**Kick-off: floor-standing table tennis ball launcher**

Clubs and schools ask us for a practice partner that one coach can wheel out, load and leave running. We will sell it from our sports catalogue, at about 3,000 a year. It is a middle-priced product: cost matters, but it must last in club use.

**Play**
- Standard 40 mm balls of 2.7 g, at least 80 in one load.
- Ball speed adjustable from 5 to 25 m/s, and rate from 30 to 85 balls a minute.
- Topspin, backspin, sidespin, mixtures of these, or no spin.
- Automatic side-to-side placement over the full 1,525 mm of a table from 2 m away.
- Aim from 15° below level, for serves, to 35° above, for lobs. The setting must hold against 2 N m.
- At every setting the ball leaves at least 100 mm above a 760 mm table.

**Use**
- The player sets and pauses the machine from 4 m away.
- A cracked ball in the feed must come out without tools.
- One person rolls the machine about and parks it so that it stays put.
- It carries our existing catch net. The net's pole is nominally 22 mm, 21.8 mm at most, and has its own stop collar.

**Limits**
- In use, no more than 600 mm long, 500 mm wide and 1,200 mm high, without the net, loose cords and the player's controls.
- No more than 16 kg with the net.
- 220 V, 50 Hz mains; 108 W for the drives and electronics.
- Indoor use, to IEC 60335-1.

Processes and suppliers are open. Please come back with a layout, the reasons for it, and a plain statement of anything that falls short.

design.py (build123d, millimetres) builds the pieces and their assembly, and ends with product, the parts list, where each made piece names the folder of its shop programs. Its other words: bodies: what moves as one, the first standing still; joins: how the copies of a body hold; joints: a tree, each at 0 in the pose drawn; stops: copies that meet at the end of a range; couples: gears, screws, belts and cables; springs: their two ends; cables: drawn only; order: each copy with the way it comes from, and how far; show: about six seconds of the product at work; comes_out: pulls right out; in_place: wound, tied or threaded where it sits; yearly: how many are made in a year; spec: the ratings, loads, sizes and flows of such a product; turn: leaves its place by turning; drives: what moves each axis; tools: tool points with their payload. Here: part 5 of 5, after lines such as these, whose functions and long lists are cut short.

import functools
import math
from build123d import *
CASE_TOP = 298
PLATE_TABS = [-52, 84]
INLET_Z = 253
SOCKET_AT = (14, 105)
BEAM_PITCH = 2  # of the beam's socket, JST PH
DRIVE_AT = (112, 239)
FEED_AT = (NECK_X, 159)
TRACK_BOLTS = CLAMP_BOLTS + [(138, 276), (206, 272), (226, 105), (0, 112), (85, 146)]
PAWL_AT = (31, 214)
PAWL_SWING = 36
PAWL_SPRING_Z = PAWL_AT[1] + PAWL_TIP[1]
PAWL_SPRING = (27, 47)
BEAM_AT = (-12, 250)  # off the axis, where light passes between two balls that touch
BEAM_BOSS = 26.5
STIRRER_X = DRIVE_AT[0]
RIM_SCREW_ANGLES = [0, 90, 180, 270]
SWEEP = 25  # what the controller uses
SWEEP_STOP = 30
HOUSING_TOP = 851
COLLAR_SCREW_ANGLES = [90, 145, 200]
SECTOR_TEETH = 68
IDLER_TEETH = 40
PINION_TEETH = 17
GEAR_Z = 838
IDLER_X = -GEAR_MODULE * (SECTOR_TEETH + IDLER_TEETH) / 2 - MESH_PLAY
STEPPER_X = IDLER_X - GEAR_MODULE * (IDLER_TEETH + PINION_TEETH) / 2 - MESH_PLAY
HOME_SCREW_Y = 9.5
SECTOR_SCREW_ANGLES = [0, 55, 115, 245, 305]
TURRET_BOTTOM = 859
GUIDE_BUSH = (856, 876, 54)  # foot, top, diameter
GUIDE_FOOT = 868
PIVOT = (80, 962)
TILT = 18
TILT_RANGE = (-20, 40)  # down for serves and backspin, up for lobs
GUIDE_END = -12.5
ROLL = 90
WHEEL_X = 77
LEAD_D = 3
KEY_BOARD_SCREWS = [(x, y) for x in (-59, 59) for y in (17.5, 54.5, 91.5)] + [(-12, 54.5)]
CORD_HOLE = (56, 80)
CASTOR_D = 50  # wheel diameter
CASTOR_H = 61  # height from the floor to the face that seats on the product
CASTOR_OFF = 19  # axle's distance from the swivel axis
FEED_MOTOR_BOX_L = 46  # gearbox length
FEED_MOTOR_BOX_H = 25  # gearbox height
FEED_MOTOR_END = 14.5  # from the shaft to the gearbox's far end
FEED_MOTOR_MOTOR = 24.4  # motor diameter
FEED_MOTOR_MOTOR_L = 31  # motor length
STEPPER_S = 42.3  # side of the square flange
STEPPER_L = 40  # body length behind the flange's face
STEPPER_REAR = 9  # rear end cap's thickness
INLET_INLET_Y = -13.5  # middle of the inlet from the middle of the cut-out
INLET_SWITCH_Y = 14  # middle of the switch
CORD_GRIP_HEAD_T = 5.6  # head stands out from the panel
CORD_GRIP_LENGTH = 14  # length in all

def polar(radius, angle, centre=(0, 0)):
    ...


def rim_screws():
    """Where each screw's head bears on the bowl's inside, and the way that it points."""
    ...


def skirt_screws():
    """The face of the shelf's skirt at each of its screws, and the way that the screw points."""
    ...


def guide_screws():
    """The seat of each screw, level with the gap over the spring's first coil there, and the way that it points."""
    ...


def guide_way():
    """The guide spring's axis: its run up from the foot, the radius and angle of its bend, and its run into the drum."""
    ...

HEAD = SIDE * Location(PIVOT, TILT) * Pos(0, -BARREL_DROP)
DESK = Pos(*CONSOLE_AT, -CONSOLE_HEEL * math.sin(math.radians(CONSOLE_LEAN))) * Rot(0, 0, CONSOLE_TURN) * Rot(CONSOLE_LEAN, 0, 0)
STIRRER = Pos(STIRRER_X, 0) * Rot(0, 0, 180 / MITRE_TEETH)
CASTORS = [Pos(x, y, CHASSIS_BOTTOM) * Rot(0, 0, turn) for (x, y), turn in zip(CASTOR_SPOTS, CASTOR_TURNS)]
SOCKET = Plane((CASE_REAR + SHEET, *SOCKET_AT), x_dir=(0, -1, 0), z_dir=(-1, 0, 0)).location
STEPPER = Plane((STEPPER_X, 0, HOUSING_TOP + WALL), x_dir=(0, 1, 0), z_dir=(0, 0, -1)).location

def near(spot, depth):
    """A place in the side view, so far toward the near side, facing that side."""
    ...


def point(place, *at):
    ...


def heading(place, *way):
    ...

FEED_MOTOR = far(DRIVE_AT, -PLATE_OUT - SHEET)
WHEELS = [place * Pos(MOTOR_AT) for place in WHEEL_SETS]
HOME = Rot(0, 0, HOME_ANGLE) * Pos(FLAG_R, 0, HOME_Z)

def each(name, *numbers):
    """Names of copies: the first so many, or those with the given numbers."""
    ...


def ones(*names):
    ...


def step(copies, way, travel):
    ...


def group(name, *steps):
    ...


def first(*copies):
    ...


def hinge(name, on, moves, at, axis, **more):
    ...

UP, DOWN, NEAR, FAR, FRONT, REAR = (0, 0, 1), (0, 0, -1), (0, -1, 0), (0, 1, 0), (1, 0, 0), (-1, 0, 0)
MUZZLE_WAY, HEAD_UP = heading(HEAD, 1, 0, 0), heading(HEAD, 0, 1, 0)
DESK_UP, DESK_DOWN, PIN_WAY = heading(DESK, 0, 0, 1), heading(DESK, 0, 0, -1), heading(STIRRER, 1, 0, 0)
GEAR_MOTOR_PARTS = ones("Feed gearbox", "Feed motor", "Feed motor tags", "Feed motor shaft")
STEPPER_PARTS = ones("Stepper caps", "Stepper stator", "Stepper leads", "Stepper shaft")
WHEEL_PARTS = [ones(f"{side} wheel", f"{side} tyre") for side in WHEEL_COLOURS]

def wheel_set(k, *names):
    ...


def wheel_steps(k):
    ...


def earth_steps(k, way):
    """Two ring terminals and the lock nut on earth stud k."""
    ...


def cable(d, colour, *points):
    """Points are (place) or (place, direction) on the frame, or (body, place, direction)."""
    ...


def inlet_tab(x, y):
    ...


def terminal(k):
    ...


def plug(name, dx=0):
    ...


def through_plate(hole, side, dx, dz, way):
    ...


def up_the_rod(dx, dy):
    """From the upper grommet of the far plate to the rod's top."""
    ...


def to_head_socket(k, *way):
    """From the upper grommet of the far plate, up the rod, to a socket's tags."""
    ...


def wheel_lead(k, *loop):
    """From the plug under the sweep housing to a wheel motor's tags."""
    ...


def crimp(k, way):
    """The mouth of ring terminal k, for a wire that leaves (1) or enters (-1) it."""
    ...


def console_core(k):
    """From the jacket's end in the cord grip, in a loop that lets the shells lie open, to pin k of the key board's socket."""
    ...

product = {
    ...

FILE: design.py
    # Set screws, the far pivot screw and the screws of all motors and brackets go in with thread locker, which no join names
    "joins": [
        *[[f"Bush-{k + 1}", seat, "press"] for k, seat in enumerate(ones("Near track", "Far track", "Far plate", "Case band", "Deck"))],
        *[[f"Cross pin-{k + 1}", shaft, "press"] for k, shaft in enumerate(ones("Feed shaft", "Cross shaft", "Stirrer shaft"))],
        *[[f"Foot nut-{k + 1}", sheet, "press"] for k, sheet in enumerate(ones("Near plate", "Case band") + ones("Near plate", "Far plate") * 2)],
        *[[f"{name}-{k + 1}", plate, "press"] for name, pairs in (("Band nut", len(PLATE_TABS)), ("Ear standoff", 1)) for k, plate in enumerate(ones("Near plate", "Far plate") * pairs)],
        *[[nut, "Near plate-1", "press"] for nut in each("Motor plate nut", 4)],
        *[[standoff, "Far plate-1", "press"] for standoff in each("Board standoff", 4) + each("Cover standoff", 5)],
        *[[nut, "Case band-1", "press"] for nut in each("Inlet nut", 2)],
        *[[insert, "Bowl rim-1", "press"] for insert in each("Rim insert", len(RIM_SCREW_ANGLES))],  # knurled, and melted in
        *[[insert, "Sweep housing-1", "press"] for insert in each("Shelf insert", 3) + ["Head insert-1"]],  # knurled, and melted in
        ["Beam emitter-1", "Near track-1", "glue"], ["Beam receiver-1", "Far track-1", "glue"],
        ["Cover cap-1", "Near cover-1", "glue"], ["Cover cap-2", "Far cover-1", "glue"],
        ["Bowl-1", "Neck-1", "rests"], ["Neck collar-1", "Bowl-1", "glue"], ["Stirrer paddle-1", "Stirrer shaft-1", "press"],
        ["Idler pin-1", "Sweep housing-1", "press"],
        *[[f"Head plug-{k}", f"Head socket-{k}", "press"] for k in (1, 2)], *[[f"Wheel hub-{k}", f"Wheel motor shaft-{k}", "press"] for k in (1, 2)],
        ["Near trim-1", "Near arm-1", "glue"], ["Far trim-1", "Far arm-1", "glue"], ["Knob bolt-1", "Tilt knob-1", "glue"], ["Knob face-1", "Tilt knob-1", "glue"],
        *[[pin, "Barrel-1", "press"] for pin in each("Roll pin", 2)],  # pressed in against a plug in the barrel's bore
        ["Roll collar-1", "Barrel-1", "glue"],
        *[[tyre, core, "overmould"] for core, tyre in WHEEL_PARTS],
        ["Overlay-1", "Console front-1", "glue"], ["Display-1", "Key board-1", "solder"], ["Cord grip-1", "Console back-1", "snap"],
    ],
    "joints": [
        hinge("feed", "frame", "feed drive", point(near(DRIVE_AT, 0)), FAR),
        hinge("feed wheel", "frame", "feed wheel", point(near(FEED_AT, 0)), FAR),
        hinge("stirrer", "frame", "stirrer", (STIRRER_X, 0, CASE_TOP), UP),
        hinge("pawl", "frame", "pawl", point(near(PAWL_AT, 0)), FAR, range=[0, PAWL_SWING]),
        hinge("sweep", "frame", "turret", (0, 0, TURRET_BOTTOM), UP, range=[-SWEEP_STOP, SWEEP_STOP]),
        hinge("sweep idler", "frame", "idler", (IDLER_X, 0, GEAR_Z), UP),
        hinge("sweep motor", "frame", "pinion", (STEPPER_X, 0, GEAR_Z), UP),
        hinge("tilt", "turret", "drum", point(near(PIVOT, 0)), NEAR, range=[angle - TILT for angle in TILT_RANGE], holds_by=["Friction washer-1", "Near arm-1"], after={"tilt knob": 90}),
        {"name": "tilt knob", "type": "screw", "on": "drum", "moves": "knob", "at": point(near(PIVOT, 0)), "axis": list(NEAR), "pitch": 1, "range": [0, 360 * 5.5], "comes_out": True},
        hinge("roll", "drum", "barrel", point(HEAD), MUZZLE_WAY, range=[-ROLL, ROLL], holds_by=["Roll ring-1", "Near drum-1"]),
        hinge("lower wheel", "barrel", "lower wheel", point(WHEELS[0]), FAR),
        hinge("upper wheel", "barrel", "upper wheel", point(WHEELS[1]), NEAR),
        *[hinge(f"castor {k + 1}", "frame", f"castor {k + 1}", point(place), UP) for k, place in enumerate(CASTORS)],
        *[hinge(f"castor {k + 1} {side}", f"castor {k + 1}", f"castor {k + 1} {side}", point(place, CASTOR_OFF, 0, CASTOR_D / 2 - CASTOR_H), heading(place, 0, 1, 0)) for k, place in enumerate(CASTORS) for side in ("left", "right")],
    ],
    "couples": [
        {"follows": "feed wheel", "drive": "feed", "between": ["Pulley-2", "Pulley-1"], "belt": "Belt-1"},
        {"follows": "stirrer", "drive": "feed", "ratio": -1, "between": ["Mitre gear-2", "Mitre gear-1"]},
        {"follows": "sweep idler", "drive": "sweep", "ratio": -SECTOR_TEETH / IDLER_TEETH, "between": ["Sweep idler-1", "Sweep sector-1"]},
        {"follows": "sweep motor", "drive": "sweep idler", "ratio": -IDLER_TEETH / PINION_TEETH, "between": ["Sweep pinion-1", "Sweep idler-1"]},
    ],
    "stops": [
        *[{"joint": "pawl", "at": angle, "between": ["Pawl-1", "Near track-1"]} for angle in (0, PAWL_SWING)],
        *[{"joint": "sweep", "at": side * SWEEP_STOP, "between": ["Sweep sector-1", "Sweep housing-1"]} for side in (-1, 1)],
        *[{"joint": "tilt", "at": angle - TILT, "between": ["Near drum-1", "Near arm-1"]} for angle in TILT_RANGE],
        {"joint": "roll", "at": ROLL, "between": ["Roll pin-1", "Near drum-1"]}, {"joint": "roll", "at": -ROLL, "between": ["Roll pin-1", "Far drum-1"]},
    ],
    "springs": [{"copy": "Pawl spring-1", "from": ["pawl", [PAWL_SPRING[0], 0, PAWL_SPRING_Z]], "to": ["frame", [PAWL_SPRING[1], 0, PAWL_SPRING_Z]]},
                {"copy": "Guide spring-1", "from": ["turret", [0, 0, GUIDE_FOOT]], "to": ["drum", point(HEAD, GUIDE_END, 0, 0)]}],
    # Wheels: treads run at 4 to 50 m/s; above about 30 m/s the ball slips and leaves slower than that.
    "drives": [
        {"joint": "feed", "by": ["Feed gearbox-1", "Feed motor shaft-1"], "rated": 0.5, "peak": 1, "speed": 180},
        {"joint": "sweep", "by": ["Stepper stator-1", "Stepper shaft-1"], "rated": 0.6, "peak": 0.9, "speed": 120},
        *[{"joint": name, "by": wheel_set(k, "Wheel motor", "Wheel motor shaft"), "rated": 0.011, "peak": 0.02, "speed": 6 * 19000} for k, name in ((1, "lower wheel"), (2, "upper wheel"))],
    ],
    "tools": [{"on": "Barrel-1", "at": point(HEAD, WHEEL_X, 0, 0), "payload_kg": 0.003}],
    # Mains, 220 V 0.6 A: inlet, T2A fuse and two-pole switch to the supply, in single wires of 0.75 mm2. Earth runs from the inlet to the band's stud, the near plate's stud
    # and the supply, with a crimped ring on each wire; the plate's stud and the supply's terminals are wired through the far plate once the band is down.
    # 24 V, 4.5 A: supply to the driver board and its 4 A fuse. Two PWM switches feed the wheel motors (1.2 A each; two-core leads up the rod to the sockets under the sweep housing).
    # Each has a shunt, by which the controller holds it to 2.2 A and stops wheels and feed after half a second there, and a resettable fuse of 1.5 A; they run up one at a time, with the feed off.
    # A bridge drives the feed motor (0.4 A, limited to 0.8 A), and an A4988 the stepper (1 A a phase, four cores up the rod): 4 A at most in all. The start key stops all drives, and the mains switch cuts them.
    # 5 V, 0.15 A: regulator on the driver board, for the controller, the home sensor (three cores up the rod), the beam that counts balls, and the console (four cores).
    # The leads end at their sockets on the boards; the keyed plugs there are not drawn
    "cables": [
        *[cable(2, colour, (inlet_tab(7 * side, INLET_INLET_Y - 2), FRONT), (-94, -6 * side, INLET_Z - 3), (inlet_tab(4 * side, INLET_SWITCH_Y - 3.5), REAR)) for colour, side in (("brown", 1), ("blue", -1))],
        cable(2, "brown", (inlet_tab(4, INLET_SWITCH_Y + 3.5), FRONT), (-88, -11, 250), ((-108, -12, 224), REAR), (terminal(0), DOWN)),
        cable(2, "blue", (inlet_tab(-4, INLET_SWITCH_Y + 3.5), FRONT), (-86, 2, 250), ((-100, -4, 224), REAR), (terminal(1), DOWN)),
        cable(2, "green", (inlet_tab(0, INLET_INLET_Y + 2), FRONT), (-90, 10, 247), (-85, 19, 270), crimp(2, -1)),
        cable(2, "green", crimp(3, 1), (-87, -20, 288), (-70, -17, 280), (-66, -15, 268), (-76, -15, 280), crimp(1, -1)),
        cable(2, "green", crimp(0, 1), (-91, -14, 224), (terminal(2), DOWN)),
        *[cable(2, colour, (terminal(k), UP), (-62 + 3 * side, 5, 229 + 2 * side), through_plate(0, 1, 1.3 * side - 1.5, -3.4, FAR), (-34, 43, 210 + 3 * side), (-16, 46, 192 + 2.5 * side), (plug("supply")[0], NEAR)) for colour, k, side in (("black", 4, -1), ("red", 5, 1))],
        *[cable(1.6, colour, plug("feed", 1.25 * side), (8, 50, 226 + side), (-30, 44, 231 + side), through_plate(0, 1, 3.6, side, NEAR), through_plate(0, -1, 3.6, side, NEAR), (-20, -40, 232 + 3 * side),
                (point(FEED_MOTOR, FEED_MOTOR_END - FEED_MOTOR_BOX_L - FEED_MOTOR_MOTOR_L - 8, -side * FEED_MOTOR_MOTOR * 0.33, -FEED_MOTOR_BOX_H / 2), FRONT)) for colour, side in (("black", -1), ("red", 1))],
        *[cable(1.2, colour, plug("beam", math.copysign(BEAM_PITCH / 2, dx) - BEAM_PITCH), (4 + dx, 51, 176), (-32 + dx, 44, 226), through_plate(0, 1, dx, 3.8, NEAR), through_plate(0, -1, dx, 3.8, NEAR), (-28, -45 - dx, 243), ((BEAM_AT[0] + dx, -BEAM_BOSS - 5, BEAM_AT[1]), FAR))
          for colour, dx in (("black", -1.25), ("yellow", 1.25))],
        *[cable(1.2, colour, plug("beam", math.copysign(BEAM_PITCH / 2, dx) + BEAM_PITCH), (19 + dx, 49, 176), (9 + dx, 50, 204), (-4 + dx, 47, 236), ((BEAM_AT[0] + dx, BEAM_BOSS + 5, BEAM_AT[1]), NEAR)) for colour, dx in (("black", -1.25), ("white", 1.25))],
        cable(3.5, "grey", plug("console"), (26, 49, 161), (-4, 50, 172), (-40, 47, 198), through_plate(0, 1, -2.8, 0.8, NEAR), (-54, 14, 212), (-80, 14, 130), (point(SOCKET, 0, 0, -10), REAR)),
        cable(3.5, "grey", plug("stepper"), (52, 49, 225), (18, 50, 241), (-26, 46, 252), *up_the_rod(-3.6, 0), (-103, 0, 836), ((-109.5, 0, HOUSING_TOP + 1), UP), (-124, 0, 874),
              (point(STEPPER, 0, -STEPPER_S / 2 - 12, STEPPER_REAR * 0.6 - STEPPER_L), FRONT)),
        cable(2.2, "grey", plug("home"), (-2, 48, 169), (-16, 50, 204), (-30, 47, 250), *up_the_rod(0, -3.8), (-82, -13, 829), (-44, -15, 829), (-27, -20, 830), (point(HOME, 0, -HOME_SCREW_Y - 3, 1), heading(HOME, 0, 1, 0))),
        cable(LEAD_D, "black", plug("lower"), (0, 50, 234), (-38, 45, 255), *to_head_socket(0, (-82, 7, 827), (-61, 13, 826))),
        cable(LEAD_D, "black", plug("upper"), (-8, 49, 234), (-34, 42, 256), *to_head_socket(1, (-85, 12, 829), (-66, 17, 831), (-45, 17, 828))),
        cable(LEAD_D, "black", *wheel_lead(0, (-66, -4, 774), (-40, -28, 733), (10, -38, 713), (83, -44, 743), ("barrel", (128, -50, 810)))),
        # The upper lead bows out on the far side, with slack to lie over the drum when the head is rolled
        cable(LEAD_D, "black", *wheel_lead(1, (-57, 0, 781), (-73, 50, 762), (-50, 81, 773), (10, 82, 830), ("barrel", (79, 70, 908)))),
        # The console's cord, 4 x 0.25 mm2, is cut 5 m long and reaches the player's end of the table; only the run between its ends is drawn
        cable(5, "black", (point(SOCKET, 0, 0, 35), REAR), (-192, SOCKET_AT[0], 72), (-170, 8, 20), (-120, -25, 2.5), (-50, -68, 3), (point(DESK, *CORD_HOLE, -7), DESK_UP),
              (point(DESK, *CORD_HOLE, CORD_GRIP_LENGTH - CORD_GRIP_HEAD_T), DESK_UP)),
        *[cable(1.2, colour, *console_core(k)) for k, colour in enumerate(("red", "black", "yellow", "white"))],
    ],
    "order": [
        first("Chassis-1"),
        *[step(wheel_set(k, "Castor stem", "Castor hood", "Castor left wheel", "Castor right wheel"), DOWN, 20) for k in range(1, 5)],
        group("feed rotor", first("Feed wheel-1"), step("Feed shaft-1", FAR, 60), step("Cross pin-1", FRONT, 20)),
        group("feed motor", first("Motor plate-1"), step(GEAR_MOTOR_PARTS, NEAR, 25), step(each("Feed motor screw", 4), FAR, 12)),
        group("near frame", first("Near plate-1"), step(each("Foot nut", 1, 3, 5), UP, 10), step(each("Band nut", 1, 3), DOWN, 10), step(each("Motor plate nut", 4) + ["Ear standoff-1"], FAR, 10),
              step("@feed motor", NEAR, 25), step(each("Motor plate screw", 4), NEAR, 35), step("Earth screw-1", NEAR, 20), step("Stud nut-1", FAR, 15),
              step("Cross shaft-1", FAR, 20), step("Coupling screw-1", FRONT, 10), step("Mitre gear-1", FAR, 45), step("Cross pin-2", FRONT, 25), step("Grommet-1", FAR, 25)),
        group("far frame", first("Far plate-1"), step(each("Foot nut", 4, 6), UP, 10), step(each("Band nut", 2, 4), DOWN, 10), step(each("Board standoff", 4) + each("Cover standoff", 5) + ["Ear standoff-2", "Bush-3"], NEAR, 15),
              step(each("Grommet", 2, 3), FAR, 25)),
        group("near track", first("Near track-1"), step("Bush-1", FAR, 30), step("Beam emitter-1", NEAR, 15)),
        group("feeder", first("Far track-1"), step("Bush-2", NEAR, 30), step("Beam receiver-1", FAR, 15), step("@feed rotor", NEAR, 80), step("Pawl pin-1", NEAR, 15), step("Pawl-1", NEAR, 15), step("Pawl spring-1", NEAR, 15),
              step(ones("Column", "Neck"), NEAR, 35), step("@near track", NEAR, 35),
              step("@near frame", NEAR, 90), step("@far frame", FAR, 50), step(each("Track bolt", len(TRACK_BOLTS)), NEAR, 65), step(each("Track nut", len(TRACK_BOLTS)), FAR, 10)),
        step("@feeder", UP, 20), step(each("Foot screw", 1, 3, 4, 5, 6), DOWN, 30),
        step(ones("Power supply", "Terminal cover"), FAR, 60), step(each("Supply washer", 4), NEAR, 5), step(each("Supply screw", 4), NEAR, 10),
        group("stirrer", first("Stirrer shaft-1"), step("Mitre gear-2", DOWN, 25), step("Cross pin-3", PIN_WAY, 25), step("E clip-1", heading(STIRRER, -1, 0, 0), 15)),
        group("band", first("Case band-1"), step(each("Inlet nut", 2), FRONT, 10), step("Foot nut-2", UP, 10), step("Bush-4", DOWN, 15), step("Grommet-4", UP, 10), step("Earth screw-2", UP, 20), step("Stud nut-2", DOWN, 15), *earth_steps(2, DOWN),
              step(ones("Mains inlet", "Mains rocker"), REAR, 40), step(each("Inlet screw", 2), REAR, 15),
              step("Console socket-1", FRONT, 15), step("Socket nut-1", REAR, 15), step("@stirrer", DOWN, 165), step("E clip-2", heading(STIRRER, -1, 0, 0), 15)),
        step("@band", UP, 800), step(each("Band screw", 4), UP, 12), step("Foot screw-2", DOWN, 30), step("Ear screw-1", NEAR, 10), step("Ear screw-2", FAR, 10), *earth_steps(1, FAR),
        group("belt drive", first(*wheel_set(1, "Pulley", "Pulley set screws"), *wheel_set(2, "Pulley", "Pulley set screws")), {"put": ["Belt-1"], "in_place": "wound"}),
        step("@belt drive", FAR, 25),  # the play of the track's bolts sets the belt's tension
        step("Near cover-1", NEAR, 35), step(each("Near cover screw", 4), FAR, 70),
        step("Driver board-1", FAR, 15), step(each("Driver board screw", 4), FAR, 12),
        group("deck", first("Deck-1"), step("Bush-5", UP, 15)), step("@deck", UP, 580), step("Deck screw-1", UP, 60), step("Support rod-1", UP, 35),
        group("rim", first("Bowl rim-1"), *[step(f"Rim insert-{k + 1}", -way, 12) for k, (_, way) in enumerate(rim_screws())]),
        group("bowl", first("Bowl-1"), step("@rim", UP, 20), *[step(f"Rim screw-{k + 1}", -way, 12) for k, (_, way) in enumerate(rim_screws())], step("Neck collar-1", DOWN, 25)),
        step("@bowl", UP, 100), step("Stirrer paddle-1", UP, 120),
        step("Net holder-1", UP, 270), step("Holder screw-1", REAR, 10),
        group("sweep unit", first("Sweep housing-1"), step("Head insert-1", FRONT, 10), *[step(f"Shelf insert-{k + 1}", -way, 10) for k, (_, way) in enumerate(skirt_screws())],
              step(each("Head socket", 2), DOWN, 15), step(each("Head socket nut", 2), UP, 55),
              step(ones("Idler pin", "Thrust washer"), UP, 55), step("Home sensor-1", UP, 30), step(each("Sensor screw", 2), UP, 40), step("Sweep idler-1", UP, 30)),
        step("@sweep unit", UP, 85), *[step(f"Collar screw-{k + 1}", (*polar(1, angle), 0), 12) for k, angle in enumerate(COLLAR_SCREW_ANGLES)],
        group("shelf", first("Shelf-1"), step(STEPPER_PARTS, UP, 40), step(each("Stepper screw", 4), DOWN, 25), step("Sweep pinion-1", DOWN, 25), step("Pinion collar-1", DOWN, 15), step("Pinion screw-1", FRONT, 8),
              step("Drive cover-1", UP, 45), step(each("Drive cover screw", 2), DOWN, 60)),
        step("@shelf", UP, 45), *[step(f"Shelf screw-{k + 1}", -way, 12) for k, (_, way) in enumerate(skirt_screws())],
        # The sweep unit's leads go down the rod and onto the driver board before the case is closed.
        step("Far cover-1", FAR, 35), step(each("Far cover screw", 3), FAR, 50), step("Jam door-1", FAR, 45), step(each("Cover thumb screw", 2), FAR, 50), step("Cover cap-1", NEAR, 10), step("Cover cap-2", FAR, 10),
        group("near drum", first("Near drum-1"), step("Pivot nut-1", FAR, 35)), group("far drum", first("Far drum-1"), step("Pivot nut-2", NEAR, 35)),
        group("near arm", first("Near arm-1"), step(each("Arm nut", 1, 3), FAR, 12)), group("far arm", first("Far arm-1"), step(each("Arm nut", 2, 4), NEAR, 12)),
        group("knob", first("Tilt knob-1"), step("Knob bolt-1", NEAR, 40), step("Knob face-1", NEAR, 10)),
        group("guide", first("Guide bush-1"), step("Guide spring-1", UP, 15), *[step(f"Guide screw-{k + 1}", -way, 10) for k, (_, way) in enumerate(guide_screws())],
              {**step("Turret cap-1", MUZZLE_WAY, 50), "turn": {"at": [guide_way()[1], 0, GUIDE_BUSH[1]], "axis": list(FAR), "angle": 90 - TILT}}),
        group("turret", first("Turret-1"), step("Sweep sector-1", DOWN, 15), step(each("Sector screw", len(SECTOR_SCREW_ANGLES)), DOWN, 30)),
        group("head", first("Barrel-1"), step("Roll ring-1", heading(HEAD, -1, 0, 0), 50), step(each("Roll pin", 2) + ["Ball retainer-1"], HEAD_UP, 25), step("Retainer screw-1", HEAD_UP, 20), step("Roll collar-1", MUZZLE_WAY, 150),
              *wheel_steps(1), *wheel_steps(2), step("@near drum", NEAR, 50), step("@guide", FAR, 50), step("@far drum", FAR, 50), step(each("Drum screw", 4), FAR, 50),
              step("Friction washer-1", NEAR, 15), step("Friction washer-2", FAR, 15), step("@near arm", NEAR, 20), step("@far arm", FAR, 20), step("@knob", NEAR, 25), step("Pivot washer-1", FAR, 10), step("Pivot screw-1", FAR, 25),
              step(each("Arm screw", 4), DOWN, 25), step("@turret", DOWN, 25), step(each("Turret screw", 4), DOWN, 25),
              step("Near trim-1", NEAR, 10), step("Far trim-1", FAR, 10)),
        step("@head", UP, 50), step("Head thumb screw-1", FRONT, 20), step(each("Head plug", 2), DOWN, 12),
        group("key board", first("Key board-1"), step("Display-1", DESK_UP, 10)),
        group("console back", first("Console back-1"), step(ones("Console stand", "Cord grip"), DESK_DOWN, 12), step(each("Stand screw", 2), DESK_DOWN, 15)),
        group("console", first("Console front-1"), step("Overlay-1", DESK_UP, 10), step("Key mat-1", DESK_DOWN, 20), step("@key board", DESK_DOWN, 20), step(each("Key board screw", len(KEY_BOARD_SCREWS)), DESK_DOWN, 15),
              step("@console back", DESK_DOWN, 15), step(each("Console screw", 4), DESK_DOWN, 25)),
        step("@console", NEAR, 100), step("Console plug-1", REAR, 20),
    ],
    "show": [
        {"move": {"tilt knob": 90}, "seconds": 0.2}, {"move": {"tilt": -30}, "seconds": 0.5}, {"move": {"tilt knob": 0}, "seconds": 0.2},
        {"move": {"sweep": -SWEEP, "feed": 90, "lower wheel": 1440, "upper wheel": 2160}, "seconds": 1.2, "steady": True},
        {"move": {"sweep": SWEEP, "feed": 270, "lower wheel": 3600, "upper wheel": 5400}, "seconds": 1.8, "steady": True},
        {"move": {"tilt knob": 90}, "seconds": 0.2}, {"move": {"tilt": 15, "roll": 45}, "seconds": 0.8}, {"move": {"tilt knob": 0}, "seconds": 0.2},
        {"move": {"sweep": 0, "feed": 360, "lower wheel": 5760, "upper wheel": 6480}, "seconds": 1.2, "steady": True},
        {"move": {"tilt knob": 90}, "seconds": 0.2}, {"move": {"tilt": 0, "roll": 0}, "seconds": 0.5}, {"move": {"tilt knob": 0}, "seconds": 0.2},
    ],
    "spec": {
        "size": [520, None, 1050], "grams": 15300, "volts": 220, "watts": 108,
        "loads": [{"joint": "tilt", "newton_metres": 2}],
    },
}
